Hello,

We import electronic toys and sell them through large retail chains, which review their range with us every year. For next season we need a folding camera quadcopter with its own remote and built-in screen, so that no phone is needed. We plan on 200,000 sets a year. Returns decide whether a line stays, so a buyer must be able to change worn or broken propellers with a small screwdriver, and the battery without tools.

Folded, the aircraft must fit a pouch 160 x 110 x 80 mm. It must fly below 250 g, to stay out of the heavier registration class. Aircraft and remote together should weigh 340 g. It runs on one lithium cell, 3.7 V nominal, to IEC 62133. We need 10 minutes of hover, steady flight in a 4 m/s breeze, 80 m of radio range and 300 flights from the drives. It is used dry, at 0 to 40 °C, and should survive a 1 m fall.

The camera must turn from level to straight down on command from the pilot. The aircraft must notice obstacles on all four sides, and the pilot must be able to stop all rotors at once.

The remote shows the live picture 4 inches across the diagonal, has two thumb sticks and a set of menu keys, and records to a micro SD card. With its antennas folded it stays within 170 x 140 x 45 mm. The chains want to see a pair of folding antennas on it. It must run for an hour. Both units charge from an ordinary USB-C lead.

The plant that will build it is a normal one for this trade. It has presses, machining, moulding of plastics and rubber, die casting, wire forming, printing and assembly lines, with outside suppliers for circuit boards, motors, cells, optics, springs and fasteners.

Please send us your proposal.

Regards,
Purchasing, electronic toys

## Design

**Four rotors in a pouch**

Lift and the pouch pull against each other, so I start there. I expect an aircraft of about 185 g, so each rotor carries 0.185 × 9.81 / 4 = 0.45 N in hover. A 122 mm propeller needs an ideal 1.8 W for that. The ideal power rises as the diameter falls, so an 80 mm propeller needs 122/80 = 1.5 times as much, and 12 minutes of hover would become 8. I keep 122 mm.

Rotors of that size need long arms: 87 mm from fold axis to rotor in front, 80 mm behind. That leaves 30 mm between the front and rear discs. The fold axes are only 79 mm apart along the body, so the folded arms must pass each other. Side by side at one height, they would add a 20.4 mm motor pod to each flank and take the folded width from 95 to about 136 mm, against 110 allowed. So they lie one above the other, with the front arms 27 mm higher. The rear arms fold forward first, then the front ones fold back over them. The rear blade screws then top out 28.2 mm above the ground, under front ears whose lower face is at 29.4 mm.

One-piece propellers would also fail. Turned lengthwise on the folded arms, they would span about 210 mm. Each blade therefore swings on its own post and is flung straight by the spin. One screw per blade also makes the repair that the buyer wants.

The high front arms stand on 31 mm legs under their pods. The tail stands on two belly feet 31 mm apart, which is narrow, but they stay clear of the folded arms.

**Driving and holding an arm**

Small brushed motors with gears would fly, but 300 flights are some 60 hours, far more than their brushes usually last. I buy 1503 brushless outrunners that drive the blades directly. They give 3.5 mN m per ampere. Hover takes an estimated 4.7 mN m, so 4.7/3.5 + 0.25 = 1.6 A. Full throttle takes 7.8 mN m, above the rated 6 but below the peak of 11, so it is for bursts. The flight controller must limit their length, which is still to be set from the motor's heating. It should lift 4 × 0.76 = 3.0 N against a weight of 1.8 N.

That thrust bends the fold joint by 0.76 × 87 = 66 N mm. The hub turns on an 8 mm spigot below and a 7 mm journal above, about 11 mm apart, so each bears some 6 N. The journal is hollow, 4.4 mm inside, and passes three motor leads and two light leads. No plug fits through, so the leads are soldered to the main board. The price is that changing an arm needs an iron.

Thrust is parallel to the fold axis and cannot fold the arm. What turns it is mainly the motor's reaction, 7.8 N mm, and knocks. A hairpin spring of acetal drops its nose into a notch at each end of travel and should hold about 120 N mm. It closes by 0.95 mm in passing, which at 13 N/mm is 12 N, but seated it is bent only 0.25 mm, so creep has little to take. A clamp screw would hold harder, but it needs a tool and works loose.

**The body around its battery**

The aircraft's heaviest single piece is the 1,400 mAh cell, 30 x 52 x 9 mm. It slides in from the tail in a case 34.4 mm wide, low between the side walls of a central frame. Two power blades of unequal height let the pack in one way up only. A tongue in its floor latches it and frees at about 4 N. The USB-C charger sits inside the pack. It gives 0.5 A, since a linear charger at a higher current would heat the cell beside it, so a charge takes about three hours. A thermistor makes a pack that is hot from flight wait.

The frame has the deck with the front arms, the upper sockets of the rear ones, whose spigots stand on the belly cover, and a bridge over the battery. The main board lies on top with its signal plugs facing up. A belly cover, a nose and a top shell close the frame. The motor bridges are fed through one electronic switch. The remote's stop key, the power key or the watchdog opens it, and all four rotors lose their supply.

**Seeing down, and seeing sideways**

A camera fixed in the nose cannot look both level and straight down, so the head hangs between two drums below it. A 2 g servo inside the head turns it against the fixed drum. Even if 14 g hung the full 10.5 mm ahead of the axis, that is 1.4 mN m against a rated 10. The axis is 18.3 mm up and the chin sweeps 15.6 mm, which leaves 2.7 mm over the ground. There is no slip clutch, so a hard knock on the head goes into the gears. If the 1 m fall strips them, the servo's coupler must be changed for one that slips. The picture is not stabilised.

For obstacles I first think of sensors in the flanks, but the arms and rotors stand in front of them. A small turret on the roof puts four infrared lamps at 60 mm, just above the front blades at about 56 mm. One receiver under a dome serves all four, pulsed in turn. The turret plugs in and is held by two snap hooks.

**The remote around its picture**

A 4 inch panel is 97 mm wide. With two 31.6 mm stick wells beside it and a 10.2 mm strip of menu keys, the row is already 170.4 mm without walls. So the sticks go above the panel, 95 mm apart, and the case is 153 mm wide. The working aerials are wires inside the top of the case. The two folding antennas are dummies, as the chains ask only for the look.

The aircraft leaves the remote 340 - 185 = 155 g. In a case 30 mm deep with walls of about 2 mm, with a full circuit board 1.2 mm thick and a 1.0 Ah cell, it would weigh 195 g, which is 40 too many. So the case is 28 mm deep, with side walls of 1.5 mm, a face of 1.8 and a back of 1.2, which saves 19 g. The board is 0.8 mm thick and cut away behind the screen, which saves 18. Its long lower edge would then give under a plug, so two posts hold it from front and back, between the USB-C socket and the card slot. A 0.7 Ah cell saves 6. That makes 195 - 43 = 152 g. The price is a less stiff case. Two long ribs beside the cell stiffen its back.

**Making and assembling it**

At 200,000 sets a year every housing is injection moulded, with draft, walls mostly of 1.1 to 1.8 mm and cored screw bosses. ABS serves for the shells and arms, and flame-retardant PC-ABS for the battery case. Blades are PA6, which bends before it breaks, in two hands. Their carriers are PA6-GF30, which keeps its hold under the screws. The lights' lenses are polycarbonate, the camera's cover windows glass, the screen pane acrylic, the stick caps polypropylene and the remote's keys pressed silicone. Motors, servo, cameras, cells, connectors and stick modules are bought.

Arms are built first, with motor, leads and light. The camera is hung under the frame and closed in. The belly follows with the rear arms, held ajar while the camera is plugged in. Then come the front arms, main board, nose and top shell, and the power key clicks in from outside. Blades, turret and battery go on last. For service, the top shell's rear screws are reached through holes in the belly once the battery is out.

**Against the brief**

- Pouch: met. Folded with the blades laid back, it is about 140 x 95 x 68 mm.
- Below 250 g: met on my estimate of 185 g, to be weighed.
- 340 g for the set: not shown. My estimate is 185 + 152 = 337 g, and an error of 1 % would use up the 3 g left. Both units must be weighed before release, and any excess taken out of the remote's case or board. How far the remote's thin case gives in the hand is to be tested.
- One 3.7 V cell: met. IEC 62133: to be tested.
- 10 minutes of hover: 80 % of 1.4 Ah at an estimated 5.6 A from the cell is 12 minutes, to be tested, also at 0 °C, where a cell gives less. That is less than the motors' 4 × 1.6 A, since they run at part of the cell's voltage.
- 4 m/s breeze: drag on about 0.01 m² is 0.1 N, a lean of some 3°. To be tested.
- 80 m range, 300 flights, 0 to 40 °C and the 1 m fall: to be tested. Nothing is sealed, so it stays a dry-weather aircraft.
- Camera from level to straight down: met, 90°.
- Obstacles on four sides: one lamp faces each side, sensing distance to be tested. So are false echoes from the front blades, some 4 mm below the lamps' axes; if they show, the lamps need a shade underneath.
- Stopping all rotors at once: provided, to be tested.
- Blades by screwdriver, battery without tools: met.
- Remote size: met, 153 x 125 x 35 mm with antennas folded and sticks included.
- 4 inch picture (88.5 x 50 mm, so 102 mm across), sticks, menu keys, card slot, folding antennas: met. Recording to the card: to be tested.
- USB-C on both units: the openings for the plugs are there, but the sockets are not in the model yet. They must be placed on the pack's charger board and the remote's board.
- Remote for an hour: 80 % of 0.7 Ah at about 0.5 A is 1.1 hours, to be tested.
- 200,000 a year: every process suits it. Not costed.

design.py (build123d, millimetres) builds the pieces and their assembly, and ends with product, the parts list, where each made piece names the folder of its shop programs. Its other words: bodies: what moves as one, the first standing still; joins: how the copies of a body hold; joints: a tree, each at 0 in the pose drawn; after: joints that move first; holds_by: the pair that keeps a setting, or hand, or load; stops: copies that meet at the end of a range; cables: drawn only; order: each copy with the way it comes from, and how far; show: about six seconds of the product at work; comes_out: pulls right out; beside: lies by the product; bends: pressed aside as the other moves; limbs: a latch, tab or flap that bends as part of its piece; yearly: how many are made in a year; spec: the ratings, loads, sizes and flows of such a product; drives: what moves each axis; tools: tool points with their payload; balances: it walks, flies, swims or balances. Part 1 of 3:

FILE: design.py
import math
from functools import cache

from build123d import *


# ---- Mouldings
WALL = 1.2
DRAFT = 0.7
GAP = 0.2  # running play between mouldings
CUP_H = 1.2  # how deep a boss stands in the cup that centres it
SUB, CUT_TO = Mode.SUBTRACT, Mode.INTERSECT
SIDES = (1, -1)
# Thread-forming screws: pilot, clearance hole, counterbore, boss
BIG = dict(pilot=1.35, hole=1.9, bore=3.6, boss=4.0)  # 1.7 mm
SMALL = dict(pilot=1.1, hole=1.6, bore=3.0, boss=3.4)  # 1.4 mm
CASE = dict(pilot=1.75, hole=2.4, bore=4.8, boss=5.0)  # 2.2 mm

# ---- Fuselage
WAIST = 21.2  # half width
NOSE_Y, STEP_Y, TAIL_Y = -40.5, -19, 66
BELLY_Z, SEAM_Z, FLOOR_Z, DECK_Z, RIM_Z = 3, 13.5, 20, 31.2, 40.5
EAR_T = 1.8  # the deck, and the ears that carry the arms
DECK_UNDER = DECK_Z - EAR_T
RIM = [(NOSE_Y, RIM_Z), (8, RIM_Z), (TAIL_Y, 29.5)]  # the seam under the top shell, from the side
NOSE_ZONE = [(NOSE_Y, RIM_Z), (-41, 46.6), (-70, 51.6), (-70, 0), (NOSE_Y, 0)]  # the seam round the nose, from the side
ROOM, WALL_DRAFT = 19.8, 0.55  # half width inside the side walls, and their draft
# y, bottom, half width, its height, shoulder height, crease half width, crease height, crown
SKIN = [
    (-55.8, 37, 7, 39, 40, 4.5, 40.8, 41),
    (-55.3, 34.8, 12, 39, 41.2, 8, 42.6, 42.9),
    (-54, 32.9, 16.8, 38.5, 42.5, 10.5, 44.3, 44.7),
    (-51, 31, 22.5, 38, 44.5, 13.5, 46.3, 46.9),
    (-47, 30.2, 28, 38, 46.3, 15.5, 48.3, 48.9),
    (-42, 30, 32.5, 38, 47.7, 16.5, 50, 50.7),
    (-34, 30, 35, 38, 48.2, 17, 51.8, 52.4),
    (-24, 30, 36, 38, 48.5, 16.5, 52.9, 53.4),
    (-14, 30, 35.5, 38, 48, 15.5, 53.2, 53.7),
    (-4, 29, 30.5, 38.5, 46.5, 14.5, 53, 53.5),
    (6, 28, 23, 39, 44.5, 13.5, 51.9, 52.4),
    (16, 27, 21.1, 38, 42, 13, 50, 50.4),
    (35, 25, 21.1, 34.4, 38.5, 13, 46, 46.4),
    (52, 22, 21.1, 31.2, 35, 13, 41.8, 42.2),
    (67, 20, 21.1, 28.3, 32, 12.5, 37.6, 38),
]
HOOD_BEVEL = (0.1, 0.075)  # its width and height, as parts of the hood's half width
BRIDGE_Y, BRIDGE_Z = (14, 31), 35  # ties the side walls over the battery
NOSE_SCREWS, TOP_SCREWS = (7.5, -36.6), (11, 27.5)
SHELL_TABS, TAB_DEPTH = (-38.2, -1, 42, 62), 2  # y of the tabs that centre the top shell between the side walls
BELLY_SCREWS = [(15.2, -13), (9, 60)]
TONGUE_Z = 32.6  # top of the nose's tongue
FOOT = (15.5, 56)
VIDEO_AT, VIDEO_Z, VIDEO_SCREWS = (0, 6), 9, (13, 6)
FLOW_AT = (0, 32)  # the downward camera
CAMERA_WAY = (-13, -4)  # the camera's leads pass between these x
LEAD_HOLES = (8.8, -13.5)  # servo and video leads through the floor
DUCT_Y, DUCT_H, DUCT_WALL, DUCT_LANE = (-6.6, 9.6), 10, 1, 19.1  # keeps a rear arm's leads out of the battery's way; they rise at this x
KEY_AT, KEY_D, KEY_SEAT, KEY_PLAY, KEY_TRAVEL = (0, 16), 7, 43.2, 0.3, 0.25
KEY_H, KEY_WALL, KEY_LEG, KEY_BARB, KEY_LAND = 9.3, 0.9, 7.5, 0.5, 0.4
# The two windows of an eye, seen from the front
EYE = [
    [(30, 43.8), (28.6, 44), (28, 41.4), (26.2, 39.7), (22.8, 39.8), (22.9, 38.5), (25.4, 38.1), (28.6, 39.1), (29.9, 41)],
    [(27.2, 43.7), (25, 44.3), (22, 43.3), (18.2, 42.1), (17, 40.7), (18.8, 38.8), (19.9, 39.6), (19.5, 40.8), (21.8, 41.7), (24.2, 40.7), (26.6, 41.2)],
]
EYE_FLANGE = (15.8, 30.6, 37, 45)
EYE_BOSS, EYE_BOARD_Y = (13, 40.5), -44

# ---- Arms; z is the top of the beam, sweep the angle off square, fold the hinge's range
PIVOT_X, END_PLAY = 27, 0.1
FRONT = dict(y=-32, z=RIM_Z - END_PLAY, length=87, sweep=30, fold=117, end=1)
REAR = dict(y=47, z=SEAM_Z - END_PLAY, length=80, sweep=22, fold=108.5, end=-1)
HUB_D, HUB_H, HUB_BORE, EAR_D = 12, 9.1, 8.2, 15
JOURNAL_D, JOURNAL_H, WIRE_BORE = 7, 3.5, 4.4
WIRE_SLOT, WIRE_SLOT_AT = 3, 195  # its width and heading, clear of where the thrust presses the journal
STOP_AT, STOP_H = 253, 4.5  # the face that the heel of the open arm meets
REST = (8.5, 11)  # the stretch of the folded arm that lies on its pad
SPIGOT_H, ARM_WALL = 4.8, 1.5
NOTCH_DEPTH, NOTCH_FLANK, NOTCH_LEAD, LEAF_PRELOAD = 0.75, 42, (3, 1), 0.2  # detent; the lead open and folded
NOSE_HALF, NOSE_R, NOSE_RAMP = 1.3, 0.9, (1.4, 2.2)  # the detent's nose, and its lead-in
LEAF_PEG, LEAF_EYE, LEAF_T, LEAF_H, PEG_H = (-10.05, 10.4), 4.7, 1.6, 9, 5.3  # placed from the pivot
POD_D, POD_TOP, POD_SEAT, POD_SEAM, POD_BOTTOM = 20.4, 0.7, -2.5, -6, -9.3
POD_BLEND = 4  # between the beam's flanks and the pod
LIGHT_X, LIGHT_WINDOW, LIGHT_BOARD = 44, (14.2, 6.4), (14, 5.5, 0.8)
LIGHT_HOLE, LIGHT_PADS = (-4.5, 0), [(0.2, 1.1), (0.2, -1.1)]
LEG_AT, LEG_TOP, LEG_TIP = (3.6, -3.2), (9.8, 7.6), (7, 5.4)
ROOT_SCREW, POD_SCREW = (15, -1.5), (6.8, 60)  # the second as radius and angle

# ---- Motors and propellers
BELL_D, BELL_Z, MOTOR_H, SHAFT_D = 18, 3.5, 10.2, 1.5
MOUNT_R, MOUNT_ANGLES, LEAD_R = 5.5, (0, 120, 240), 5.4
STATOR_D, STATOR_Z, STATOR_H = 15, 4.2, 3
HINGE_R, POST_D, POST_H, PIN_D, PIN_H = 4.5, 6.2, 4.2, 3.5, 2.2
EYE_D, EYE_H, EYE_PLAY, BLADE_SCREW_HEAD = 6.6, 3, 0.05, 4.6
# radius, leading edge, trailing edge, height of the chord's middle, pitch angle, thickness
BLADE = [
    (2, 2, -2, 1.6, 0, 1.8),
    (5, 2.3, -2.4, 1.6, 12, 1.6),
    (10, 4.2, -5.2, 1.1, 22, 1.3),
    (17, 6, -8.3, 0.5, 24, 1.2),
    (25, 6.3, -9, 0.1, 21, 1.1),
    (35, 5.8, -8.3, -0.2, 18, 1.0),
    (45, 4.8, -6.6, -0.5, 16, 0.9),
    (53, 3.3, -5, -0.8, 14, 0.8),
    (56.5, 1.4, -4.2, -1, 13, 0.7),
]
BLADE_SWING = (-132.3, 135.5)  # off straight, until it meets the other blade's eye
# name, arm, side, turning sense, heading of the blade carrier and of its two blades
ROTORS = [
    ("front left", FRONT, 1, -1, -32, (9, 256)),
    ("front right", FRONT, -1, 1, 68, (140, 136)),
    ("rear left", REAR, 1, 1, -63, (-19, 120)),
    ("rear right", REAR, -1, -1, -22, (86, 282)),
]

# ---- Camera
TILT_Y, TILT_Z, TILT_RANGE = -56, 18.3, 90  # the chin sweeps a radius of 15.6, and passes 2.7 over the floor
HEAD = [(5.5, -13), (13.4, -6), (15.6, 1), (15.6, 8), (12.4, 13.2)]
HEAD_FACE, HEAD_FRONT = [(4.6, -11.6), (12, -4.8), (14.2, 1.5), (14.2, 7.4), (10.8, 12.5)], 10.5
HEAD_REAR, HEAD_BACK = [(4, -9), (10.5, -4.5), (14, 0), (14, 6), (11, 9.4)], -10
HEAD_SWEEP = 14.3  # the hollow under the nose that the back of the head swings through
KITE = [(8.2, 0.8), (13.2, 6.8), (10.2, 11.4), (2, 11.4), (1.2, 4.6)]
MAIN_LENS, SIDE_LENS, MAIN_GLASS, SIDE_GLASS = (0, -5.4), (6.6, 7.2), 8.4, 6.4
TOP_EYE, TOP_EYE_D = (0, 10.8), 2
FACE_WALL, GLASS_DEPTH, GLASS_T = 2.3, 1.3, 0.5
HEAD_SCREWS, MODULE = [(-8, 7), (7.5, -6.8)], 8
SERVO = (-3.2, 10.8, -4, 11.5, 4.1)  # x, z and half thickness of the case
SPLINE_X, SPLINE_D, SPLINE_TEETH = (12.3, 15), (2.8, 3.2), 15  # the servo's output stub
COUPLER_D, COUPLER_END, COUPLER_FLATS, DRIVE_RIB = 5.2, 22, 3.6, (20.4, 21.8)
TRUNNION_D, TRUNNION_BORE, DRUM_D, DRUM_X, DRUM_CAP = 8, 5.7, 16.6, (17.4, 25.6), (14.6, 1.6)
CRADLE_Y, CRADLE_BOTTOM = (-34.5, -19.7), 9.5
CRADLE_SCREWS, CRADLE_PEGS, CHIN_SCREWS = (5, -25), (16, -24), (12.5, -28.8)

# ---- Turret
TURRET_Y, TURRET_Z, TURRET_SPLIT, TURRET_H = -5.5, 54, 6, 10
TURRET = [(10.5, -14), (13, -4), (13, 5), (10.5, 14)]
TURRET_TOP = [(7.7, -13.8), (10, -2), (10, 3), (7.7, 13.8)]
PANE = (7, 1.4, 8.8)  # half width, bottom and top of the front window
TURRET_SCREWS, TURRET_BOARD_Z = [(6.2, 7.5), (-6.2, -7.5)], 2.6
EMITTERS = [(0, 9.4), (90, 10), (180, 9.4), (270, 7.2)]  # heading, and radius of the flange
HOOK_Y, HOOK_DEPTH, TURRET_WELL = 6, 8, 12.2
BAFFLE, BAFFLE_WALL = (6.2, 8.4), 1  # the shaft that hides the receiver from the emitters
TURRET_PEG, TURRET_PEG_D = (-6, 10), 2.2  # keeps a reversed turret off its socket
LEG_PITCH = 2.54  # of the lamps and the pin header

# ---- Battery
PACK_HALF, PACK_Y, PACK_Z, PACK_SPLIT, PACK_WALL = 17.2, (-8, 73.5), (20.1, 32.1), 26, 1.1
CELL, CELL_X, CELL_Y = (30, 52, 9), -0.8, 4.2  # it lies to one side, and leaves a way for the charger's leads
CELL_GUARD = (25, 3, 4)  # the protection board, folded on to the cell's tab end
SOCKET, SOCKET_FLANGE, SOCKET_TAIL = (10, 5.5, 5.9), (14, 1.25, 2.4), 1.6  # the flange: its width, and from where to where
PACK_SCREWS = [(12.3, -3.2), (11, 63.5)]
LATCH_ROOT, LATCH_BARB, LATCH_END, LATCH_HALF, LATCH_DEPTH, LATCH_SWING = 55, 64.3, 71, 6.4, 0.85, 6.6  # about 4 N on the pad frees it
BLADES, PLUG_TAB = [(2.5, 3.5), (-2.5, 2.4)], (4, 1.6)  # x and height of plus and minus: unequal, so the pack mates one way up only
CHARGER_Z, CHARGER_Y, CHARGER_HALF = 24.4, (57.6, 72.2), 14  # the pressed latch stays under the legs of its USB-C socket
CHARGER_PADS, CHARGE_LAMP = [(9.4, 59.3), (7.2, 59.3), (5, 59.3)], (7.5, 70.5)

# ---- Main board
BOARD_Z, BOARD_T = 37, 1
BOARD = [(14.2, -34), (14.2, -15.5), (17, -15.5), (17, 21)]
BOARD_SCREWS = [(10.8, -30.8), (13.5, 17.5)]
FRONT_PADS = [(12.4, -26.2), (12.4, -22.8), (12.4, -19.4), (15.3, -13.4), (15.3, -11.2)]  # three phases, light + and -
REAR_PADS = [(15.3, -2.2), (15.3, 1.2), (15.3, 4.6), (15.3, -4.2), (15.3, 6.6)]
PLUG_Y, HEADLIGHT_PLUG, BAROMETER, RADIO_PAD = -10.6, (0, -31), (9.2, 11), (-15.3, 11.5)
VIDEO_PLUG, SERVO_PLUG = (-9.7, -13.7), (-9.7, -8.2)
FOAM_D, FOAM_T = 6, 3

# ---- Remote, drawn face up: x across, y up the face, z toward the pilot
REMOTE_AT = (3.2, 148)
CASE_EDGE = [(66, 0), (76.5, 11), (76.5, 104), (55, 112)]
CASE_FACE = [(60, 1.5), (64, 5.5), (64, 98), (51, 110.5)]
CASE_SPLIT, CASE_BACK, CASE_WALL, CASE_FACE_WALL, CASE_FLOOR = -14, -28, 1.5, 1.8, 1.2
SCREEN_Y, SCREEN, PANEL = 35.8, (88.5, 50), (97, 57, 2.6)  # 4 inch 16:9 panel
GLASS = (-62.5, 62.5, 6, 70)
STICK, STICK_Z, STICK_RANGE, LEVER_D = (47.5, 87.5), -7, 25, 2
FUNCTION_KEYS = [(14.6 * (k - 1.5), 80) for k in range(4)]
MENU_KEYS = [(-55.5, 11 + 9.5 * k) for k in range(6)]
MENU_KEY_PROUD = 1.5  # over the glass, so that a pressed key does not sink into its hole
POWER_KEY, LAMP = (0, 96), (17, 102)
REMOTE_BOARD_Z, REMOTE_BOARD_T = -12, 0.8  # its front
REMOTE_BOARD_CUT = [(70, 20), (39, 20), (39, 41), (-3, 41), (-3, 16), (-46, 16), (-46, 61), (6, 61), (6, 72), (57, 72), (57, 66), (70, 66)]  # saves weight behind the screen
REMOTE_BOARD_SCREWS, CASE_SCREWS = [(63, 14), (63, 70), (29, 100)], [(71, 24), (71, 94)]
USB_X, RECEIVER_X, RECEIVER_Y = -20, 18, 1.5  # a micro SD card, 15 long, ends 0.5 inside the bottom edge
RECEIVER_AERIAL = (15, 34)  # its U.FL socket
RECEIVER, RECEIVER_ANCHOR_Y = (36, 35), 6  # its board, and the ground pads in its sides that hold the card slot's end down
CELL_LOOP, FLEX_FOLD_Y = (30, 78), 37  # spare length of the cell's leads and the panel's flex, to plug them in with the case open
REMOTE_CELL, REMOTE_CELL_Y, REMOTE_CELL_PLUG = (30, 40, 6), 41, (0, 64)
REMOTE_AERIAL, BUZZER = (-22, 97), (-36, 70)
REMOTE_POSTS = [(0, 84), (-55, 38), (-7, 10), (-STICK[0], STICK[1]), STICK]  # behind the board
REMOTE_STOP = (-7, 5)  # the post in front of the board's lower edge
ANTENNA_X, ANTENNA_PIVOT, ANTENNA_T, COLLAR_H, CHEEK_T = 47, 6, 4.6, 2, 4.4
AXLE_D, AXLE_H, WASHER_H = 3.4, 2.5, 0.5  # the screw tightens on the axle, and leaves the wave washer this height


# ======== Features that many pieces share


def sense_of(points):
    """1 if the corners run anticlockwise, else -1."""
    return int(math.copysign(1, sum(a[0] * b[1] - a[1] * b[0] for a, b in zip(points, points[1:] + points[:1]))))


def outline(points, radius=0):
    """A closed outline with rounded corners."""
    with BuildSketch() as sketch:
        Polygon(*points[::sense_of(points)], align=None)
        if radius:
            fillet(sketch.vertices(), radius)
    return sketch.sketch.face()


def oblong(x0, x1, y0, y1, radius=0):
    return outline([(x0, y0), (x1, y0), (x1, y1), (x0, y1)], radius)


def centred(x, y, width, height, radius=0):
    return oblong(x - width / 2, x + width / 2, y - height / 2, y + height / 2, radius)


def disc(at, d):
    return Face(Wire.make_circle(d / 2, Plane((*at, 0))))


def both(half):
    """The points of an outline that is symmetric about x = 0."""
    return [*half, *[(-x, y) for x, y in reversed(half)]]


def paired(*points):
    return [(side * x, y) for x, y in points for side in SIDES]


def polar(radius, angle, about=(0, 0)):
    return about[0] + radius * math.cos(math.radians(angle)), about[1] + radius * math.sin(math.radians(angle))


def sector(inner, outer, start, end, about=(0, 0)):
    with BuildSketch() as sketch:
        with BuildLine():
            rims = [ThreePointArc(*[polar(r, a, about) for a in (start, (start + end) / 2, end)]) for r in (inner, outer)]
            Line(rims[0] @ 0, rims[1] @ 0)
            Line(rims[0] @ 1, rims[1] @ 1)
        make_face()
    return sketch.sketch.face()


def prism(face, z0, z1, draft=DRAFT, on=Plane.XY):
    """The outline drawn from z0 to z1; it narrows toward z1 by the draft."""
    face = face if face.normal_at().Z * (z1 - z0) > 0 else -face
    face = face.moved(Location((0, 0, z0)))
    way = Vector(0, 0, z1 - z0)
    return (Solid.extrude_taper(face, way, draft) if draft else Solid.extrude(face, way)).moved(on.location)


def pin(at, d, z0, z1, draft=DRAFT, on=Plane.XY):
    """A round boss or hole, d across at z0; it narrows toward z1 by the draft."""
    height, base = abs(z1 - z0), Plane((*at, z0), x_dir=(1, 0, 0), z_dir=(0, 0, z1 - z0))
    tip = d / 2 - height * math.tan(math.radians(draft))
    return (Solid.make_cone(d / 2, tip, height, base) if draft else Solid.make_cylinder(d / 2, height, base)).moved(on.location)


def block(x0, x1, y0, y1, z0, z1):
    return Solid.make_box(abs(x1 - x0), abs(y1 - y0), abs(z1 - z0), Plane((min(x0, x1), min(y0, y1), min(z0, z1))))


def stack(levels, on=Plane.XY):
    """A faceted body through (z, outline) levels."""
    return Solid.make_loft([face.outer_wire().moved(on.location * Location((0, 0, z))) for z, face in levels], ruled=True)


def inset(points, by):
    """The corners of a polygon, moved in by a wall."""
    turn, moved = sense_of(points), []
    for before, here, after in zip(points[-1:] + points[:-1], points, points[1:] + points[:1]):
        u, v = [Vector(a[1] - b[1], b[0] - a[0]).normalized() * turn for a, b in ((before, here), (here, after))]
        step = (u + v) * (by / (1 + u.dot(v)))
        moved.append((here[0] + step.X, here[1] + step.Y))
    return moved


def turned(points, on=Plane.XY):
    """A body of revolution about z from its (radius, z) profile."""
    return Solid.revolve(outline(points).moved(Plane.XZ.location), 360, Axis.Z).moved(on.location)


def across(points, reach=60):
    """A side outline (y, z), drawn right through along x."""
    return prism(outline(points), -reach, reach, 0, Plane.YZ)


def extruded(faces, z0, z1, draft=DRAFT, mode=Mode.ADD, on=Plane.XY):
    add([prism(face, z0, z1, draft, on) for face in (faces if isinstance(faces, list) else [faces])], mode=mode)


def bosses(places, d, z0, z1, draft=DRAFT, on=Plane.XY):
    add([pin(at, d, z0, z1, draft, on) for at in places])


def holes(places, d, z0, z1, draft=0, on=Plane.XY):
    add([pin(at, d, z0, z1, draft, on) for at in places], mode=SUB)


def pilots(places, screw, mouth, bottom, on=Plane.XY):
    """Cored pilot holes with a lead-in."""
    way, r = math.copysign(1, bottom - mouth), screw["pilot"] / 2
    profile = [(0, mouth - way * 0.1), (r + 0.35, mouth - way * 0.1), (r, mouth + way * 0.25), (r - 0.01 * abs(bottom - mouth), bottom), (0, bottom)]
    add([turned(profile).moved(on.location * Location((*at, 0))) for at in places], mode=SUB)


def counterbores(places, screw, outside, seat, through, on=Plane.XY):
    """Wells for screw heads, from the outside to the seat, and the clearance holes beyond."""
    holes(places, screw["bore"] + 0.025 * abs(seat - outside), outside, seat, DRAFT, on)
    holes(places, screw["hole"], seat, through, 0, on)


def cups(places, d, seat, way, on=Plane.XY):
    """Recesses with a lead-in, each for the tip of the mating shell's boss, d across; they open from the seat along way."""
    r, mouth = d / 2 + 0.05, seat + way * CUP_H
    profile = [(0, seat), (r, seat), (r + 0.01, mouth - way * 0.4), (r + 0.31, mouth), (0, mouth)]
    add([turned(profile).moved(on.location * Location((*at, 0))) for at in places], mode=SUB)


def smooth(rows, count):
    """Rows at even steps, on curves that pass through the given ones and never overshoot them."""
    steps = [math.hypot(b[0] - a[0], max(abs(v - u) for u, v in zip(a[1:], b[1:]))) for a, b in zip(rows, rows[1:])]
    rates = [[(v - u) / h for u, v in zip(a, b)] for a, b, h in zip(rows, rows[1:], steps)]
    slopes = [rates[0], *([2 * p * q / (p + q) if p * q > 0 else 0 for p, q in zip(a, b)] for a, b in zip(rates, rates[1:])), rates[-1]]
    out = []
    for i in range(count):
        s, k = i * sum(steps) / (count - 1), 0
        while k < len(steps) - 1 and s > steps[k]:
            s, k = s - steps[k], k + 1
        t, h = s / steps[k], steps[k]
        out.append([(1 + 2 * t) * (1 - t) ** 2 * a + t * (1 - t) ** 2 * h * p + t * t * (3 - 2 * t) * b + t * t * (t - 1) * h * q for a, b, p, q in zip(rows[k], rows[k + 1], slopes[k], slopes[k + 1])])
    return out


# ======== Fuselage


def skin_section(y, bottom, half, belt, shoulder, crease, crease_z, crown):
    """Flat keel, round bilge, a shoulder, a bevel up to the crease, and the crowned hood between the creases."""
    foot = (crease * (1 + HOOD_BEVEL[0]), crease_z - crease * HOOD_BEVEL[1])
    right = [[(0.5 * half, bottom), (half, bottom), (half, belt)], [(half, belt), (0.99 * half, shoulder), foot], [foot, (crease, crease_z)]]
    left = [[(-x, z) for x, z in reversed(curve)] for curve in reversed(right)]
    curves = [*right, [(crease, crease_z), (0, 2 * crown - crease_z), (-crease, crease_z)], *left, [(-0.5 * half, bottom), (0.5 * half, bottom)]]
    return Wire([Edge.make_bezier(*[(x, y, z) for x, z in curve]) for curve in curves])


@cache
def skin(depth=0.0):
    """The body's outer shape from nose to tail, or the surface so deep under it."""
    rows = []
    for k, (y, bottom, half, belt, shoulder, crease, crease_z, crown) in enumerate(SKIN):
        a, b = SKIN[max(k - 1, 0)], SKIN[min(k + 1, len(SKIN) - 1)]
        ahead = depth * min(max((NOSE_Y - y) / (NOSE_Y - SKIN[0][0]), 0), 1) if k < len(SKIN) - 1 else depth
        lean = [(b[i] - a[i]) / (b[0] - a[0]) for i in (1, 2, 7)]
        low, side, top = [max(depth * math.hypot(1, s) - ahead * abs(s), 0.4 * depth) for s in lean]
        rows.append((y + ahead, bottom + low, half - side, belt, shoulder - 0.7 * top, crease - 0.35 * side, crease_z - top, crown - top))
    return Solid.make_loft([skin_section(*row) for row in smooth(rows, 34)])


def at_pivot(shape, arm, side):
    """A feature drawn about the front left pivot, brought to another."""
    shape = shape if side > 0 else shape.mirror(Plane.YZ)
    shape = shape if arm["end"] > 0 else shape.mirror(Plane.XZ)
    return shape.moved(Location((side * PIVOT_X, arm["y"], arm["z"])))


def folded_flank(arm, x):
    """A point at the foot of the beam's trailing side, about the pivot, with the arm folded."""
    (x0, _, y0, _), (x1, _, y1, _) = beam_stations(arm)[:2]
    y = y0 + (y1 - y0) * (x - x0) / (x1 - x0) + 0.15
    return polar(math.hypot(x, y), math.degrees(math.atan2(y, x)) + arm["fold"] - arm["sweep"])


def pivot_seats(arm):
    """Under each hub: an ear with its spigot, the open stop, which also braces it on the side wall, and the folded arm's pad;
    a slot in the side wall that guides the detent's nose, and its peg and abutment."""
    top, back, r = -HUB_H - END_PLAY, LEAF_PEG[0] - LEAF_EYE / 2, (HUB_BORE - GAP) / 2
    spigot = turned([(r - 1.3, top), (r, top), (r - 0.06, top + SPIGOT_H - 0.4), (r - 0.4, top + SPIGOT_H), (r - 1.24, top + SPIGOT_H)])
    corner = polar(8.3, STOP_AT)
    stop = prism(outline([polar(5, STOP_AT), corner, (-6.8, corner[1]), (-6.8, -3)]), top, top + STOP_H, WALL_DRAFT).cut(pin((0, 0), HUB_D + 0.6, top + STOP_H, top))
    near, far = [folded_flank(arm, x) for x in REST]
    pad = prism(outline([near, far, (-6.6, far[1]), (-6.6, near[1])]), top - (EAR_T if arm is FRONT else 0), top + 3, WALL_DRAFT)
    ear = [pin((0, 0), EAR_D, top - EAR_T, top, 0), block(-14, 0, -EAR_D / 2 - 0.8, 0, top - EAR_T, top), block(-14, -5.5, 0, REST[0], top - EAR_T, top)]
    window = [prism(oblong(-8, -4, -NOSE_HALF - 0.25, NOSE_HALF + 0.25), 1, top), pin((0, 0), HUB_D + 0.8, 1, top)]
    peg = turned([(0, top), (1.05, top), (1, top + PEG_H - 0.4), (0.7, top + PEG_H), (0, top + PEG_H)]).moved(Location((*LEAF_PEG, 0)))
    abutment = [prism(face, top, top + PEG_H, WALL_DRAFT) for face in (oblong(back - 1.3, back, -2.6, 1.4), oblong(back - 4, back - 1, -2.2, -1))]
    add([at_pivot(shape, arm, side) for shape in window for side in SIDES], mode=SUB)
    add([at_pivot(shape, arm, side) for shape in (*ear, spigot, stop, pad, peg, *abutment) for side in SIDES])


def socket_bore(top):
    """A journal's bearing, and the slot that leads its wires inboard."""
    return pin((0, 0), JOURNAL_D + 0.22, 0, top).fuse(prism(centred(5, 0, 10, WIRE_SLOT + 0.1), 0, top).rotate(Axis.Z, WIRE_SLOT_AT), pin((0, 0), JOURNAL_D + 1.4, 0, 0.7, 45)).clean()


def under_top_shell():
    """All that lies under the top shell's rim and in front of it."""
    return across([(-70, 0), *NOSE_ZONE[2::-1], *RIM[1:], (TAIL_Y + 20, RIM[-1][1]), (TAIL_Y + 20, 0)])


def behind_top_shell():
    return across([RIM[-1], (TAIL_Y + 20, RIM[-1][1]), (TAIL_Y + 20, 70), (TAIL_Y - 2.2, 70)])


def turret_pad():
    return stack([(z, outline(inset(both(TURRET), by), 2.6 - by)) for z, by in ((TURRET_Z - 3.4, 0.5), (TURRET_Z, 0.7))], Plane((0, TURRET_Y, 0)))


def top_openings():
    """For the turret's hooks, guides and peg, with their lead-ins, and for the power key."""
    well, peg = lambda grow: centred(0, TURRET_Y, TURRET_WELL + grow, 2 * HOOK_Y + 0.4 + grow, 1 + grow / 2), (TURRET_PEG[0], TURRET_Y + TURRET_PEG[1])
    return [stack([(TURRET_Z + 1, well(1.3)), (TURRET_Z, well(1.2)), (TURRET_Z - 0.8, well(-0.04)), (TURRET_Z - HOOK_DEPTH, well(-0.22))]),
            turned([(0, 1), *[(TURRET_PEG_D / 2 + grow, z) for grow, z in ((0.85, 1), (0.8, 0), (0.25, -0.7), (0.2, -5))], (0, -5)], Plane((*peg, TURRET_Z))),
            pin(KEY_AT, KEY_D + 0.45, 53, KEY_SEAT, WALL_DRAFT)]


def rim_at(y):
    (y0, z0), (y1, z1) = RIM[1:]
    return min(z0, z0 + (z1 - z0) * (y - y0) / (y1 - y0))


def shell_tab(y):
    """Hangs from the top shell just inside a side wall, with a lead-in."""
    rim = rim_at(y)
    face, tip = ROOM - 0.06 - (RIM_Z - rim) * math.tan(math.radians(WALL_DRAFT)), rim - TAB_DEPTH
    wall = prism(outline([(face + 0.02, rim + 1), (face - 0.02, tip + 0.8), (face - 0.5, tip - 0.01), (25, tip - 0.01), (25, rim + 1)]), -y - 3, -y + 3, 0, Plane.XZ)
    return prism(centred(face - 0.15, y, 2.3, 4), rim + 13, tip, WALL_DRAFT).cut(wall & under_top_shell())


def make_top_shell():
    with BuildPart() as inside:
        bosses(paired(NOSE_SCREWS), BIG["boss"] + 0.5, 55, TONGUE_Z)
        bosses(paired(TOP_SCREWS), BIG["boss"] + 0.4, 52, BRIDGE_Z)
        # sockets of the front arms, and the walls behind the folded arms
        webs = [prism(oblong(0, 8.2, -half, half), 14, END_PLAY).rotate(Axis.Z, heading) for half, heading in ((3.1, WIRE_SLOT_AT), (0.9, 145))]
        socket = pin((0, 0), 10.8, 14, END_PLAY).fuse(*webs).cut(socket_bore(15))
        add([at_pivot(socket, FRONT, side) for side in SIDES])
        extruded([centred(side * 20.4, -13.5, 1.3, 31) for side in SIDES], 54, RIM_Z, WALL_DRAFT)
        add([tab for y in SHELL_TABS for tab in (shell_tab(y), shell_tab(y).mirror(Plane.YZ))])
        # the cup that holds the foam on the barometer
        bosses([BAROMETER], FOAM_D + 1.95, 53, BOARD_TOP + 1.2, WALL_DRAFT)
        holes([BAROMETER], FOAM_D - 0.2, BOARD_TOP + 1.2, BOARD_TOP + FOAM_T, DRAFT)
        holes([BAROMETER], FOAM_D - 1.2, BOARD_TOP + FOAM_T, 53, WALL_DRAFT)
        # collar that the turret's hooks catch under
        extruded(centred(0, TURRET_Y, 14.8, 15, 2), TURRET_Z, TURRET_Z - HOOK_DEPTH)
        # ribs with a lead-in, which hold the battery down on its latch
        rails = [(y, PACK_Z[1] + z) for y, z in ((52, 0.15), (61, 0.15), (64, 1.4), (64, 13), (52, 13))]
        add([prism(centred(side * 9, 58, 1.3, 10), 44, PACK_Z[1], WALL_DRAFT) & across(rails) for side in SIDES])
        add(skin(WALL / 2), mode=CUT_TO)
    with BuildPart() as shell:
        add([skin(), turret_pad()])
        add([skin(WALL), under_top_shell(), behind_top_shell()], mode=SUB)
        add(inside.part)
        add(turned([(0, KEY_SEAT), (KEY_D / 2 + 1.6, KEY_SEAT), (KEY_D / 2 + 1.7, 48.6), (KEY_D / 2 + 1.7, 51.1), (KEY_D / 2 + 1.2, 51.6), (0, 51.6)]).moved(Location((*KEY_AT, 0))))
        add(top_openings(), mode=SUB)
        pilots(paired(NOSE_SCREWS), BIG, TONGUE_Z, TONGUE_Z + 6.5)
        pilots(paired(TOP_SCREWS), BIG, BRIDGE_Z, BRIDGE_Z + 7.5)
    return shell.part


def frame_hollows():
    """The frame's underside: the camera's bay, the skirt, the window under the bridge, and the bores of the lead ducts."""
    bay = across([(-70, 0), (STEP_Y, 0), (STEP_Y, SEAM_Z), (STEP_Y - 0.6, DECK_UNDER), (-70, DECK_UNDER)])
    skirt = prism(oblong(-WAIST + WALL, WAIST - WALL, STEP_Y + WALL, TAIL_Y - WALL), SEAM_Z, FLOOR_Z - WALL)
    window = stack([(FLOOR_Z - WALL, oblong(-ROOM - 0.135, ROOM + 0.135, BRIDGE_Y[0] - 0.8, BRIDGE_Y[1] + 0.8)), (BRIDGE_Z - WALL, oblong(-ROOM + 0.02, ROOM - 0.02, *BRIDGE_Y))])
    passage = prism(oblong(*CAMERA_WAY, STEP_Y - 1, STEP_Y + 2), SEAM_Z, SEAM_Z + 4, 3)
    bore = prism(oblong(PACK_HALF + GAP + DUCT_WALL, ROOM + 0.135, DUCT_Y[0] + WALL, DUCT_Y[1] - WALL, 0.5), FLOOR_Z - WALL, FLOOR_Z + DUCT_H, WALL_DRAFT)
    return [bay, skirt, window, passage, bore, bore.mirror(Plane.YZ), *[at_pivot(socket_bore(FLOOR_Z - WALL - REAR["z"]), REAR, side) for side in SIDES]]


def battery_guide(side, y0, y1):
    """Stands on a side wall, with a lead-in toward the tail."""
    face = PACK_HALF + GAP
    return outline([(side * x, y) for x, y in [(20.3, y0), (face, y0), (face, y1 - 0.4), (face + 0.5, y1), (20.3, y1)]])


def make_frame():
    with BuildPart() as frame:
        # side walls and the battery's floor
        extruded(oblong(-WAIST, WAIST, NOSE_Y, TAIL_Y), SEAM_Z, RIM_Z, WALL_DRAFT)
        extruded(oblong(-ROOM, ROOM, NOSE_Y - 5, TAIL_Y + 5), RIM_Z, FLOOR_Z, WALL_DRAFT, SUB)
        add(across([*RIM[1:], (TAIL_Y, RIM_Z)]), mode=SUB)
        # deck over the camera, bridge, and sockets of the rear arms
        extruded(oblong(-20.5, 20.5, NOSE_Y + 0.1, STEP_Y + 1.1), FLOOR_Z, DECK_Z)
        add(block(-20.4, 20.4, *BRIDGE_Y, BRIDGE_Z - WALL, BRIDGE_Z))
        socket = pin((0, 0), HUB_D - 0.8, END_PLAY, FLOOR_Z - REAR["z"]).fuse(prism(oblong(-6.6, 0, -4.8, 4), END_PLAY, FLOOR_Z - REAR["z"]))
        add([at_pivot(socket, REAR, side) for side in SIDES])
        # ducts of the rear arms' leads, which also guide the battery's nose
        extruded([battery_guide(side, *DUCT_Y) for side in SIDES], FLOOR_Z, FLOOR_Z + DUCT_H, WALL_DRAFT)
        add(frame_hollows(), mode=SUB)
        pivot_seats(FRONT)
        # guides of the battery, and the ribs behind its plug
        extruded([battery_guide(side, y - WALL / 2, y + WALL / 2) for side in SIDES for y in (38, 58)], FLOOR_Z, FLOOR_Z + 8)
        extruded([centred(side * 5, sum(BRIDGE_Y) / 2, 1, 16) for side in SIDES], BRIDGE_Z - WALL, PACK_Z[1] + GAP, 0)
        extruded([oblong(side * 3.5 - 0.6, side * 3.5 + 0.6, STEP_Y + 0.5, PLUG_Y - 2.7) for side in SIDES], FLOOR_Z, FLOOR_Z + 9)
        # ribs that keep the rear detents on their pegs
        extruded([centred(side * (PIVOT_X + LEAF_PEG[0] - 1.4), REAR["y"] - LEAF_PEG[1] + 1, WALL, 4) for side in SIDES], FLOOR_Z - WALL, SEAM_Z)
        # bosses
        bosses(paired(BOARD_SCREWS[0]), SMALL["boss"], DECK_Z, BOARD_Z)
        bosses(paired(BOARD_SCREWS[1]), SMALL["boss"], BRIDGE_Z, BOARD_Z)
        bosses(paired(BOARD_SCREWS[1]), SMALL["boss"], BRIDGE_Z - WALL, PACK_Z[1] + 0.4)
        bosses(paired(CRADLE_SCREWS), BIG["boss"], DECK_Z, DECK_Z + 4)
        bosses(paired(CRADLE_PEGS), 2, DECK_UNDER, DECK_UNDER - WALL, 3)
        bosses(paired(*BELLY_SCREWS), BIG["boss"], FLOOR_Z - WALL, SEAM_Z)
        bosses(paired(TOP_SCREWS), BIG["boss"] + 2, BRIDGE_Z, BRIDGE_Z + CUP_H)
        cups(paired(TOP_SCREWS), BIG["boss"], BRIDGE_Z, 1)
        pilots(paired(BOARD_SCREWS[0]), SMALL, BOARD_Z, DECK_Z)
        pilots(paired(BOARD_SCREWS[1]), SMALL, BOARD_Z, PACK_Z[1] + 0.4)
        pilots(paired(CRADLE_SCREWS), BIG, DECK_UNDER, DECK_Z + 4)
        pilots(paired(*BELLY_SCREWS), BIG, SEAM_Z, FLOOR_Z - 1)
        holes(paired(NOSE_SCREWS), BIG["hole"], DECK_UNDER, DECK_Z)
        holes(paired(TOP_SCREWS), BIG["hole"], BRIDGE_Z - WALL, BRIDGE_Z)
        # ways for the leads, the slot that takes the pull on the battery's plug, and the window that its latch drops into
        ways = [centred(*at, 7, 4.4, 1) for at in paired(LEAD_HOLES)]
        extruded([*ways, centred(0, PLUG_Y, PLUG_TAB[0] + 0.4, PLUG_TAB[1] + GAP), oblong(-LATCH_HALF - 0.4, LATCH_HALF + 0.4, LATCH_BARB - 4, LATCH_BARB + 0.35)], FLOOR_Z - WALL, FLOOR_Z, 0, SUB)
    return frame.part


def make_belly_cover():
    floor = BELLY_Z + WALL
    plan = lambda by: oblong(-WAIST - 0.1 + by, WAIST + 0.1 - by, STEP_Y + by, TAIL_Y + 0.1 - by, 2.6 - by)
    with BuildPart() as belly:
        extruded(plan(0), floor, SEAM_Z, WALL_DRAFT)
        extruded(plan(0), floor, BELLY_Z, 30)
        extruded(plan(WAIST + 0.1 - ROOM), SEAM_Z, floor, WALL_DRAFT, SUB)
        pivot_seats(REAR)
        extruded([centred(*at, 2.6, 13, 1.2) for at in paired(FOOT)], BELLY_Z, 0, 4)
        bosses(paired(*BELLY_SCREWS), BIG["bore"] + 2.6, floor, SEAM_Z + CUP_H)
        cups(paired(*BELLY_SCREWS), BIG["boss"] - 0.1, SEAM_Z, 1)
        counterbores(paired(*BELLY_SCREWS), BIG, BELLY_Z, SEAM_Z - WALL, SEAM_Z)
        bosses(paired(VIDEO_SCREWS), SMALL["boss"], floor, VIDEO_Z)
        pilots(paired(VIDEO_SCREWS), SMALL, VIDEO_Z, floor - 0.2)
        # pocket and eye of the downward camera
        extruded(centred(*FLOW_AT, 10.4, 10.4, 1), floor, floor + 3, 0)
        extruded(centred(*FLOW_AT, 8.3, 8.3), floor, floor + 3, 0, SUB)
        holes([FLOW_AT], 6.4, BELLY_Z, floor)
        # a driver reaches the top shell's screws through these, once the battery is out
        holes(paired(TOP_SCREWS), 4, BELLY_Z, floor)
        # vents under the video board and at the tail, and the notch for the camera's leads
        vents = [centred(3 * k, VIDEO_AT[1], 1.4, 30, 0.6) for k in range(-3, 4)] + [centred(3 * k, 47, 1.4, 12, 0.6) for k in range(-3, 4)]
        extruded(vents, BELLY_Z, floor, 0, SUB)
        extruded(oblong(*CAMERA_WAY, STEP_Y - 1, STEP_Y + 2), SEAM_Z, SEAM_Z - 3, 3, SUB)
    return belly.part


def eye_windows(side, play=0.0):
    return [prism(outline([(side * x, z) for x, z in inset(window, play)], 0.4 - play), -NOSE_Y, 60, 0, Plane.XZ) for window in EYE]


def arm_reliefs():
    """The nose's cheeks end just ahead of the open arms."""
    return [prism(outline([(side * x, y) for x, y in [(28.9, NOSE_Y + 0.7), (45, NOSE_Y - 8.6), (45, NOSE_Y + 0.7)]]), 20, RIM_Z + 0.1, 0) for side in SIDES]


def make_nose():
    with BuildPart() as inside:
        bosses(paired(EYE_BOSS), SMALL["boss"] + 0.3, 56, -EYE_BOARD_Y, on=Plane.XZ)
        extruded(oblong(-11.5, 11.5, DECK_Z - 0.5, TONGUE_Z + 0.14), 52, -NOSE_Y, on=Plane.XZ)
        # the shelf that the top shell's front edge lies on
        extruded(oblong(-32, 32, EYE_FLANGE[3] + 0.2, 52), 56, -NOSE_Y, on=Plane.XZ)
        add(skin(WALL / 2), mode=CUT_TO)
    with BuildPart() as nose:
        add(skin())
        add([skin(WALL), *arm_reliefs()], mode=SUB)
        add(inside.part)
        add(across(NOSE_ZONE), mode=CUT_TO)
        holes([(TILT_Y, TILT_Z)], 2 * HEAD_SWEEP, -HEAD[-1][0] - 1, HEAD[-1][0] + 1, on=Plane.YZ)
        # the tongue is clamped between the deck and the top shell
        extruded([oblong(x - 3, x + 3, DECK_Z, TONGUE_Z) for x, _ in paired(NOSE_SCREWS)], -NOSE_Y, -NOSE_SCREWS[1] - 2.4, WALL_DRAFT, on=Plane.XZ)
        holes(paired(NOSE_SCREWS), BIG["hole"], DECK_Z - 1, TONGUE_Z + 1)
        pilots(paired(EYE_BOSS), SMALL, -EYE_BOARD_Y, -EYE_BOARD_Y + 5, Plane.XZ)
        add([window for side in SIDES for window in eye_windows(side)], mode=SUB)
    return nose.part


@cache
def make_left_eye_lens():
    with BuildPart() as glowing:
        add(eye_windows(1, 0.06))
        add(skin(), mode=CUT_TO)
    with BuildPart() as lens:
        extruded(oblong(*EYE_FLANGE, 2), -NOSE_Y, 60, 0, on=Plane.XZ)
        add(skin(WALL + 0.04), mode=CUT_TO)
        add(glowing.part)
        add([skin(2 * WALL), across([(-41.2, 30), (-41.2, 50), (-30, 50), (-30, 30)])], mode=SUB)
    return lens.part


def make_right_eye_lens():
    with BuildPart() as lens:
        add(make_left_eye_lens().mirror(Plane.YZ))
    return lens.part


def key_slits():
    return [prism(centred(3, 0, 3, 1.2), -KEY_LAND, KEY_LEG, WALL_DRAFT).rotate(Axis.Z, heading) for heading in (40, 140, 220, 320)]


def make_power_key():
    """Clicks into the closed shell from outside. Its skirt is slit into two guides and two legs, whose barbs catch under the collar at z = 0,
    with play so that the stem never presses the switch by itself."""
    stem, r, roof = BOARD_Z + BOARD_T + 2.5 - KEY_SEAT + KEY_PLAY, KEY_D / 2, KEY_H - 1.3
    barb = turned([(r - KEY_WALL, 0), (r + KEY_BARB, 0), (r + KEY_BARB, -KEY_LAND), (r - 0.2, -1.8), (r - KEY_WALL, -1.8)])
    with BuildPart() as key:
        add(turned([(0, -KEY_LAND), (r, -KEY_LAND), (r - 0.09, KEY_H - 0.4), (r - 0.5, KEY_H), (0, KEY_H)]))
        add([barb & block(0, side * 5, -1.2, 1.2, -2, 0) for side in SIDES])
        holes([(0, 0)], KEY_D - 2 * KEY_WALL + 0.02, -2, roof, WALL_DRAFT)
        add(key_slits(), mode=SUB)
        bosses([(0, 0)], 2.5, roof, stem)
    return key.part


def detent_vee(tip, half):
    """The nose, or a notch: a V with a round tip at this radius, which points at the pivot along +x."""
    flank = math.radians(NOTCH_FLANK)
    apex = -tip + NOSE_R / math.cos(flank) - NOSE_R
    shoulder = apex - half * math.tan(flank)
    vee = outline([(apex, 0), (shoulder, half), (shoulder - 2, half), (shoulder - 2, -half), (shoulder, -half)])
    return vee.fillet_2d(NOSE_R, [vee.vertices().sort_by(Axis.X)[-1]])


def make_detent_leaf():
    """A hairpin spring of 13 N/mm, loose on its peg: one leg bears on the abutment, the other's nose drops into the hub's notches.
    Drawn free, about the pivot. Seated it is bent only 0.25 mm, at 10 MPa, so it has little to lose by creep: the arm is held by the climb
    up the notch's flank, with about 120 N mm. Passing from notch to notch its legs close by 0.95 mm, a strain of 1.4 %."""
    (x, y), r, tip = LEAF_PEG, LEAF_EYE / 2, HUB_D / 2 - NOTCH_DEPTH - LEAF_PRELOAD
    with BuildPart() as leaf:
        extruded([oblong(x + side * r, x + side * (r - LEAF_T), -NOSE_HALF, y) for side in SIDES] + [detent_vee(tip, NOSE_HALF)], 0, LEAF_H, WALL_DRAFT)
        # the ramp on which the hub pushes the nose back as the arm is put on
        extruded(outline([(-tip, LEAF_H - NOSE_RAMP[1]), (-tip, LEAF_H), (-tip - NOSE_RAMP[0], LEAF_H)]), -2, 2, 0, SUB, Plane.XZ)
        bosses([LEAF_PEG], LEAF_EYE + 0.1, 0, LEAF_H, WALL_DRAFT)
        holes([LEAF_PEG], 2.5, 0, LEAF_H, WALL_DRAFT)
        # a round root between the legs
        extruded(oblong(x - 1, x + 1, y - 3.1, y - 2), 0, LEAF_H, 0)
        holes([(x, y - 3.1)], LEAF_EYE - 2 * LEAF_T + 0.25, LEAF_H, 0, WALL_DRAFT)
    return leaf.part


def make_mirrored_detent_leaf():
    with BuildPart() as leaf:
        add(make_detent_leaf().mirror(Plane.XZ))
    return leaf.part


# ======== Arms: drawn along +x from the pivot, folding toward +y


def beam_stations(arm):
    """x, leading side, trailing side, top."""
    return [(2, -4.9, 4.9, 0), (17, -5.6, 6.3, 0), (arm["length"] - 6, -4.2, 4.2, -1)]


def seam_line(arm):
    return [(-30, -HUB_H), (8, -HUB_H), (arm["length"] - 10.5, POD_SEAM), (arm["length"] + 30, POD_SEAM)]


def seam_at(arm, x):
    (x0, z0), (x1, z1) = seam_line(arm)[1:3]
    return z0 + (z1 - z0) * (x - x0) / (x1 - x0)


def under_seam(arm, drop=0.0):
    line = [(x, z - drop) for x, z in seam_line(arm)]
    return prism(outline([*line, (line[-1][0], -70), (line[0][0], -70)]), -30, 30, 0, Plane.XZ)


def cover_screws(arm):
    """Where each stands, and the height at which the two bosses meet."""
    return [(ROOT_SCREW, -6.4), (polar(*POD_SCREW, (arm["length"], 0)), POD_SEAM - 0.8)]


def pod_blends(arm, half, radius):
    """The two webs that round the corners between a beam of this half width and a pod of this radius."""
    run = math.sqrt((radius + POD_BLEND) ** 2 - (half + POD_BLEND) ** 2)
    x, share = arm["length"] - run, POD_BLEND / (radius + POD_BLEND)
    return [outline([(x, side * (half - 0.6)), (x + run, side * (half - 0.6)), (x + run * share, side * (half + POD_BLEND) * (1 - share)), (x, side * (half + 0.01))])
            .cut(disc((x, side * (half + POD_BLEND)), 2 * POD_BLEND)).face() for side in SIDES]


def arm_hollows(arm):
    """The channel, the hub's cup, and the underside of the pod."""
    pod, wall = (arm["length"], 0), ARM_WALL
    stations = [(6.4, -5.1, 5.3, 0), beam_stations(arm)[1], (pod[0] - 9.6, -4.27, 4.27, -0.95)]
    channel = stack([(x, outline([(a + wall - 0.2, -12), (b - wall + 0.2, -12), (b - wall, top - wall), (a + wall, top - wall)])) for x, a, b, top in stations], Plane.YZ)
    return [channel, pin((0, 0), HUB_BORE, -HUB_H, -WALL), pin((0, 0), HUB_BORE + 0.6, -HUB_H, -HUB_H + 0.4, 45), prism(oblong(0, 8, -2.3, 2.3), -HUB_H, -wall - 0.1),
            pin(pod, POD_D - 2 * WALL, POD_SEAM, POD_SEAT - WALL), prism(oblong(pod[0] - 11, pod[0], -2.6, 2.6), -8, POD_SEAT - WALL)]

def arm_beam(arm, hand):
    pod = (arm["length"], 0)
    with BuildPart() as beam:
        add(pin(pod, POD_D, POD_SEAM, POD_TOP, 1))
        fillet(beam.edges().sort_by(Axis.Z)[-1], 1.1)
        add(stack([(x, outline([(a - 0.2, -12), (b + 0.2, -12), (b, top - 1), (b - 1, top), (a + 0.7, top), (a, top - 0.7)])) for x, a, b, top in beam_stations(arm)], Plane.YZ))
        add(turned([(0, -HUB_H), (HUB_D / 2 + 0.04, -HUB_H), (HUB_D / 2 - 0.05, 0), (JOURNAL_D / 2, 0), (JOURNAL_D / 2, JOURNAL_H - 0.4), (JOURNAL_D / 2 - 0.4, JOURNAL_H), (0, JOURNAL_H)]))
        extruded(pod_blends(arm, 4.35, POD_D / 2 - 0.02), POD_SEAM - 0.3, -1.7, 1)
        # the heel that meets the open stop; the hub stays a whole ring, and bears on the root of its spigot
        heel = outline([polar(4, STOP_AT + arm["sweep"]), polar(9, STOP_AT + arm["sweep"]), polar(9, 330), polar(4, 330)])
        add(prism(heel, -HUB_H, -HUB_H + STOP_H, WALL_DRAFT) & pin((0, 0), EAR_D, -HUB_H, -HUB_H + STOP_H))
        add([under_seam(arm), *arm_hollows(arm)], mode=SUB)
        holes([(0, 0)], WIRE_BORE, JOURNAL_H, -WALL, DRAFT)
        # detent notches, open and folded: each lies a little past its stop, so the spring presses the arm against it
        notch = prism(detent_vee(HUB_D / 2 - NOTCH_DEPTH - 0.09, 1.8), 0, -HUB_H, WALL_DRAFT)
        add([notch.rotate(Axis.Z, arm["sweep"] - turn) for turn in (-NOTCH_LEAD[0], arm["fold"] + NOTCH_LEAD[1])], mode=SUB)
        # the motor's seat, with holes for its screws, its clip and its leads
        holes([pod], 16.8, POD_TOP, POD_SEAT, 1)
        holes([polar(MOUNT_R, a, pod) for a in MOUNT_ANGLES], 1.8, POD_SEAT, POD_SEAT - WALL)
        holes([pod], 4.4, POD_SEAT, POD_SEAT - WALL)
        extruded(centred(pod[0] - LEAD_R - 0.3, 0, 3.8, 4.4, 1), POD_SEAT, POD_SEAT - WALL, 0, SUB)
        # bosses for the cover
        (root, root_z), (tip, tip_z) = cover_screws(arm)
        bosses([root], SMALL["boss"], -WALL + 0.2, root_z)
        extruded(centred(root[0], root[1] - 1.8, 1.1, 2), -WALL + 0.2, root_z)
        bosses([tip], 4.8, POD_SEAT - WALL, POD_SEAM)
        bosses([tip], SMALL["boss"], POD_SEAM, tip_z)
        pilots([root], SMALL, root_z, root_z + 4.5)
        pilots([tip], SMALL, tip_z, POD_SEAT)
        # four dimples beside the pod
        holes([(pod[0] - 13.5 + u, v) for u in (-1.1, 1.1) for v in (-1.1, 1.1)], 1.1, 0, -1.15)
        if hand < 0:
            add(beam.part.mirror(Plane.XZ), mode=Mode.REPLACE)
    return beam.part


def leg(arm, wall=0.0):
    """The landing leg, square to the body when the arm is open, or the hollow in it."""
    on = Plane((arm["length"] + LEG_AT[0], LEG_AT[1], 0), x_dir=(*polar(1, arm["sweep"]), 0), z_dir=(0, 0, 1))
    levels = [(POD_BOTTOM + (WALL + 0.1 if wall else 0.6), LEG_TOP), (-arm["z"] + 2.5 * wall, LEG_TIP)]
    return stack([(z, centred(0, 0, w - 2 * wall, d - 2 * wall, 2.4 - wall)) for z, (w, d) in levels], on)


def cover_hollows(arm):
    cup = pin((arm["length"], 0), POD_D - 2 * WALL, POD_SEAM, POD_BOTTOM + WALL)
    return [cup, leg(arm, WALL)] if arm is FRONT else [cup]


def arm_cover(arm, hand):
    stations = beam_stations(arm)
    with BuildPart() as strip:
        extruded(outline([(x, a - 0.12) for x, a, _, _ in stations] + [(x, b + 0.12) for x, _, b, _ in reversed(stations)]), -12, 0, 0)
        extruded(pod_blends(arm, 4.35, POD_D / 2 - 0.04), -12, 0, 0)
        add(under_seam(arm), mode=CUT_TO)
        add([under_seam(arm, WALL), pin((0, 0), EAR_D + 0.6, -12, 0, 0)], mode=SUB)
    with BuildPart() as cover:
        add(pin((arm["length"], 0), POD_D, POD_SEAM, POD_BOTTOM))
        fillet(cover.edges().sort_by(Axis.Z)[0], 0.9)
        add([strip.part, leg(arm)] if arm is FRONT else strip.part)
        add(cover_hollows(arm), mode=SUB)
        for (at, z), base in zip(cover_screws(arm), (seam_at(arm, ROOT_SCREW[0]) - 0.5, POD_BOTTOM + WALL)):
            bosses([at], SMALL["bore"] + 1.8, base, z, 0)
            counterbores([at], SMALL, -10.5, z - WALL, z)
        # two tongues that enter the channel, and the light's window
        extruded([centred(29, y, 8, 1, 0.4) for y in (-3.15, 3.7)], seam_at(arm, 25) - 0.3, seam_at(arm, 29) + 1.2, 0)
        extruded(centred(LIGHT_X, 0, *LIGHT_WINDOW, 1.5), -12, 0, 0, SUB)
        if hand < 0:
            add(cover.part.mirror(Plane.XZ), mode=Mode.REPLACE)
    return cover.part


def make_front_left_arm():
    return arm_beam(FRONT, 1)


def make_front_right_arm():
    return arm_beam(FRONT, -1)


def make_rear_left_arm():
    return arm_beam(REAR, -1)


def make_rear_right_arm():
    return arm_beam(REAR, 1)


def make_front_left_cover():
    return arm_cover(FRONT, 1)


def make_front_right_cover():
    return arm_cover(FRONT, -1)


def make_rear_left_cover():
    return arm_cover(REAR, -1)


def make_rear_right_cover():
    return arm_cover(REAR, 1)


def make_arm_lens():
    """As wide as the beam under the cover; its plug goes up through the window and carries the board."""
    length, width = LIGHT_WINDOW
    with BuildPart() as lens:
        extruded(centred(0, 0, length + 1, width + 3.6, 2), -WALL, -WALL - 1.8, 2)
        fillet(lens.edges().group_by(Axis.Z)[0], 0.8)
        extruded(centred(0, 0, length - 0.3, width - 0.2, 1.6), -WALL, 1, 0)
        extruded(centred(0, 0, length - 2.8, width - 2.5, 0.8), 1, -WALL - 0.6, 1, SUB)
    return lens.part


def make_light_board():
    with BuildPart() as board:
        extruded(centred(0, 0, *LIGHT_BOARD[:2]), 0, LIGHT_BOARD[2], 0)
        holes([LIGHT_HOLE], SMALL["hole"], 0, LIGHT_BOARD[2])
    return board.part


# ======== Propellers


def blade_lines(radius, lead, trail, height, pitch, _thickness):
    """Leading edge, control point and trailing edge of the camber line."""
    rise, chord = math.tan(math.radians(pitch)), lead - trail
    camber = 0.1 * chord * min(pitch / 12, 1)
    return [Vector(radius, lead, height + rise * chord / 2), Vector(radius, lead - 0.42 * chord, height + 0.08 * rise * chord + camber), Vector(radius, trail, height - rise * chord / 2)]


def blade_section(*row):
    nose, crest, tail = blade_lines(*row)
    land, belly = Vector(0, 0, 0.28), Vector(0, 0, row[-1] - 0.28)
    return Wire([Edge.make_bezier(nose + land, crest + belly, tail + land), Edge.make_line(tail + land, tail - land),
                 Edge.make_bezier(tail - land, crest - belly, nose - land), Edge.make_line(nose - land, nose + land)])


def blade_rows():
    return smooth([(*row[:4], row[4] / 10, row[5]) for row in BLADE], 20)


@cache
def make_blade_a():
    """Turns anticlockwise, seen from above."""
    with BuildPart() as blade:
        add(Solid.make_loft([blade_section(*row[:4], row[4] * 10, row[5]) for row in blade_rows()]))
        add(turned([(0, 0), (EYE_D / 2, 0), (EYE_D / 2, EYE_H - 0.3), (EYE_D / 2 - 0.3, EYE_H), (0, EYE_H)]))
        holes([(0, 0)], PIN_D + GAP, 0, EYE_H)
        holes([(0, 0)], BLADE_SCREW_HEAD + 0.3, PIN_H - GAP, EYE_H)
    return blade.part


@cache
def make_blade_b():
    with BuildPart() as blade:
        add(make_blade_a().mirror(Plane.XZ))
    return blade.part


def make_blade_carrier():
    """Centred on the motor's shaft, and clamped to the bell by the two blade screws."""
    posts = paired((HINGE_R, 0))
    with BuildPart() as carrier:
        bosses(posts, POST_D, 0, POST_H)
        extruded(centred(0, 0, 2 * HINGE_R, 4.2), 0, 2.8, 0)
        add([turned([(0, POST_H), (PIN_D / 2, POST_H), (PIN_D / 2, POST_H + PIN_H - 0.15), (PIN_D / 2 - 0.15, POST_H + PIN_H), (0, POST_H + PIN_H)]).moved(Location((*at, 0))) for at in posts])
        holes(posts, 1.85, 0, POST_H + PIN_H, DRAFT)
        holes([(0, 0)], SHAFT_D + 0.1, 0, 2.8)
    return carrier.part


# ======== The bought motor: 1503, nine teeth and twelve poles, standing on z = 0


def make_motor_base():
    with BuildPart() as base:
        add(turned([(2, 0), (8.2, 0), (8.2, 2), (3.2, 2), (3.2, STATOR_Z), (2.7, STATOR_Z), (2.7, 7.6), (2, 7.6), (2, 5.6), (1.5, 5.6), (1.5, 2), (2, 2)]))
        holes([polar(MOUNT_R, a) for a in MOUNT_ANGLES], 1.6, 0, 2)
        extruded([sector(3.8, 7.2, a - 32, a + 32) for a in (60, 180, 300)], 0, 2, 0, SUB)
    return base.part


def make_motor_stator():
    with BuildPart() as stator:
        with BuildSketch(Plane.XY.offset(STATOR_Z)):
            Circle(3.7)
            with PolarLocations(5.2, 9):
                Rectangle(3.6, 1.3)
            add([sector(6.8, STATOR_D / 2, 40 * k - 16, 40 * k + 16) for k in range(9)])
            Circle(2.7, mode=SUB)
        extrude(amount=STATOR_H)
    return stator.part


def make_motor_winding():
    with BuildPart() as coil:
        extruded(centred(0, STATOR_Z + STATOR_H / 2, 2.6, STATOR_H + 1.8, 0.9), 3.8, 6.6, 0, on=Plane.YZ)
        extruded(centred(0, STATOR_Z + STATOR_H / 2, 1.3, STATOR_H), 3.8, 6.6, 0, SUB, Plane.YZ)
    with BuildPart() as winding:
        add([coil.part.rotate(Axis.Z, 40 * k) for k in range(9)])
        add(turned([(4.6, 3), (5.8, 3), (5.8, 3.6), (4.6, 3.6)]))
    return winding.part


def make_motor_bearing():  # 681XZZ, 1.5 x 4 x 2
    with BuildPart() as bearing:
        add(turned([(0.77, 0), (1.1, 0), (1.1, 0.2), (1.65, 0.2), (1.65, 0), (2, 0), (2, 2), (1.65, 2), (1.65, 1.8), (1.1, 1.8), (1.1, 2), (0.77, 2)]))
    return bearing.part


def make_motor_bell():
    r, plate, shaft = BELL_D / 2, MOTOR_H - 1.6, SHAFT_D / 2
    with BuildPart() as bell:
        add(turned([(0, -0.9), (shaft, -0.9), (shaft, -0.4), (0.5, -0.4), (0.5, -0.05), (shaft, -0.05), (shaft, 7.65), (1.1, 7.65), (1.1, plate), (r - 0.45, plate), (r - 0.45, BELL_Z),
                    (r, BELL_Z), (r, MOTOR_H - 0.4), (r - 0.4, MOTOR_H), (shaft, MOTOR_H), (shaft, MOTOR_H + 2.6), (0, MOTOR_H + 2.6)]))
        extruded([sector(3.4, 7.8, a - 24, a + 24) for a in (60, 120, 240, 300)], plate, MOTOR_H, 0, SUB)
        holes(paired((HINGE_R, 0)), 1.6, plate, MOTOR_H)
    return bell.part


def make_motor_magnets():
    seat = BELL_D / 2 - 0.45
    with BuildPart() as magnets:
        add(turned([(STATOR_D / 2 + 0.2, 4), (seat, 4), (seat, 7.6), (STATOR_D / 2 + 0.2, 7.6)]))
        extruded([sector(7, seat - 0.15, 30 * k - 2.5, 30 * k + 2.5) for k in range(12)], 4, 7.6, 0, SUB)
    return magnets.part


def make_motor_clip():
    with BuildPart() as clip:
        extruded(sector(0.5, 1.4, 40, 320), -0.38, -0.08, 0)
    return clip.part
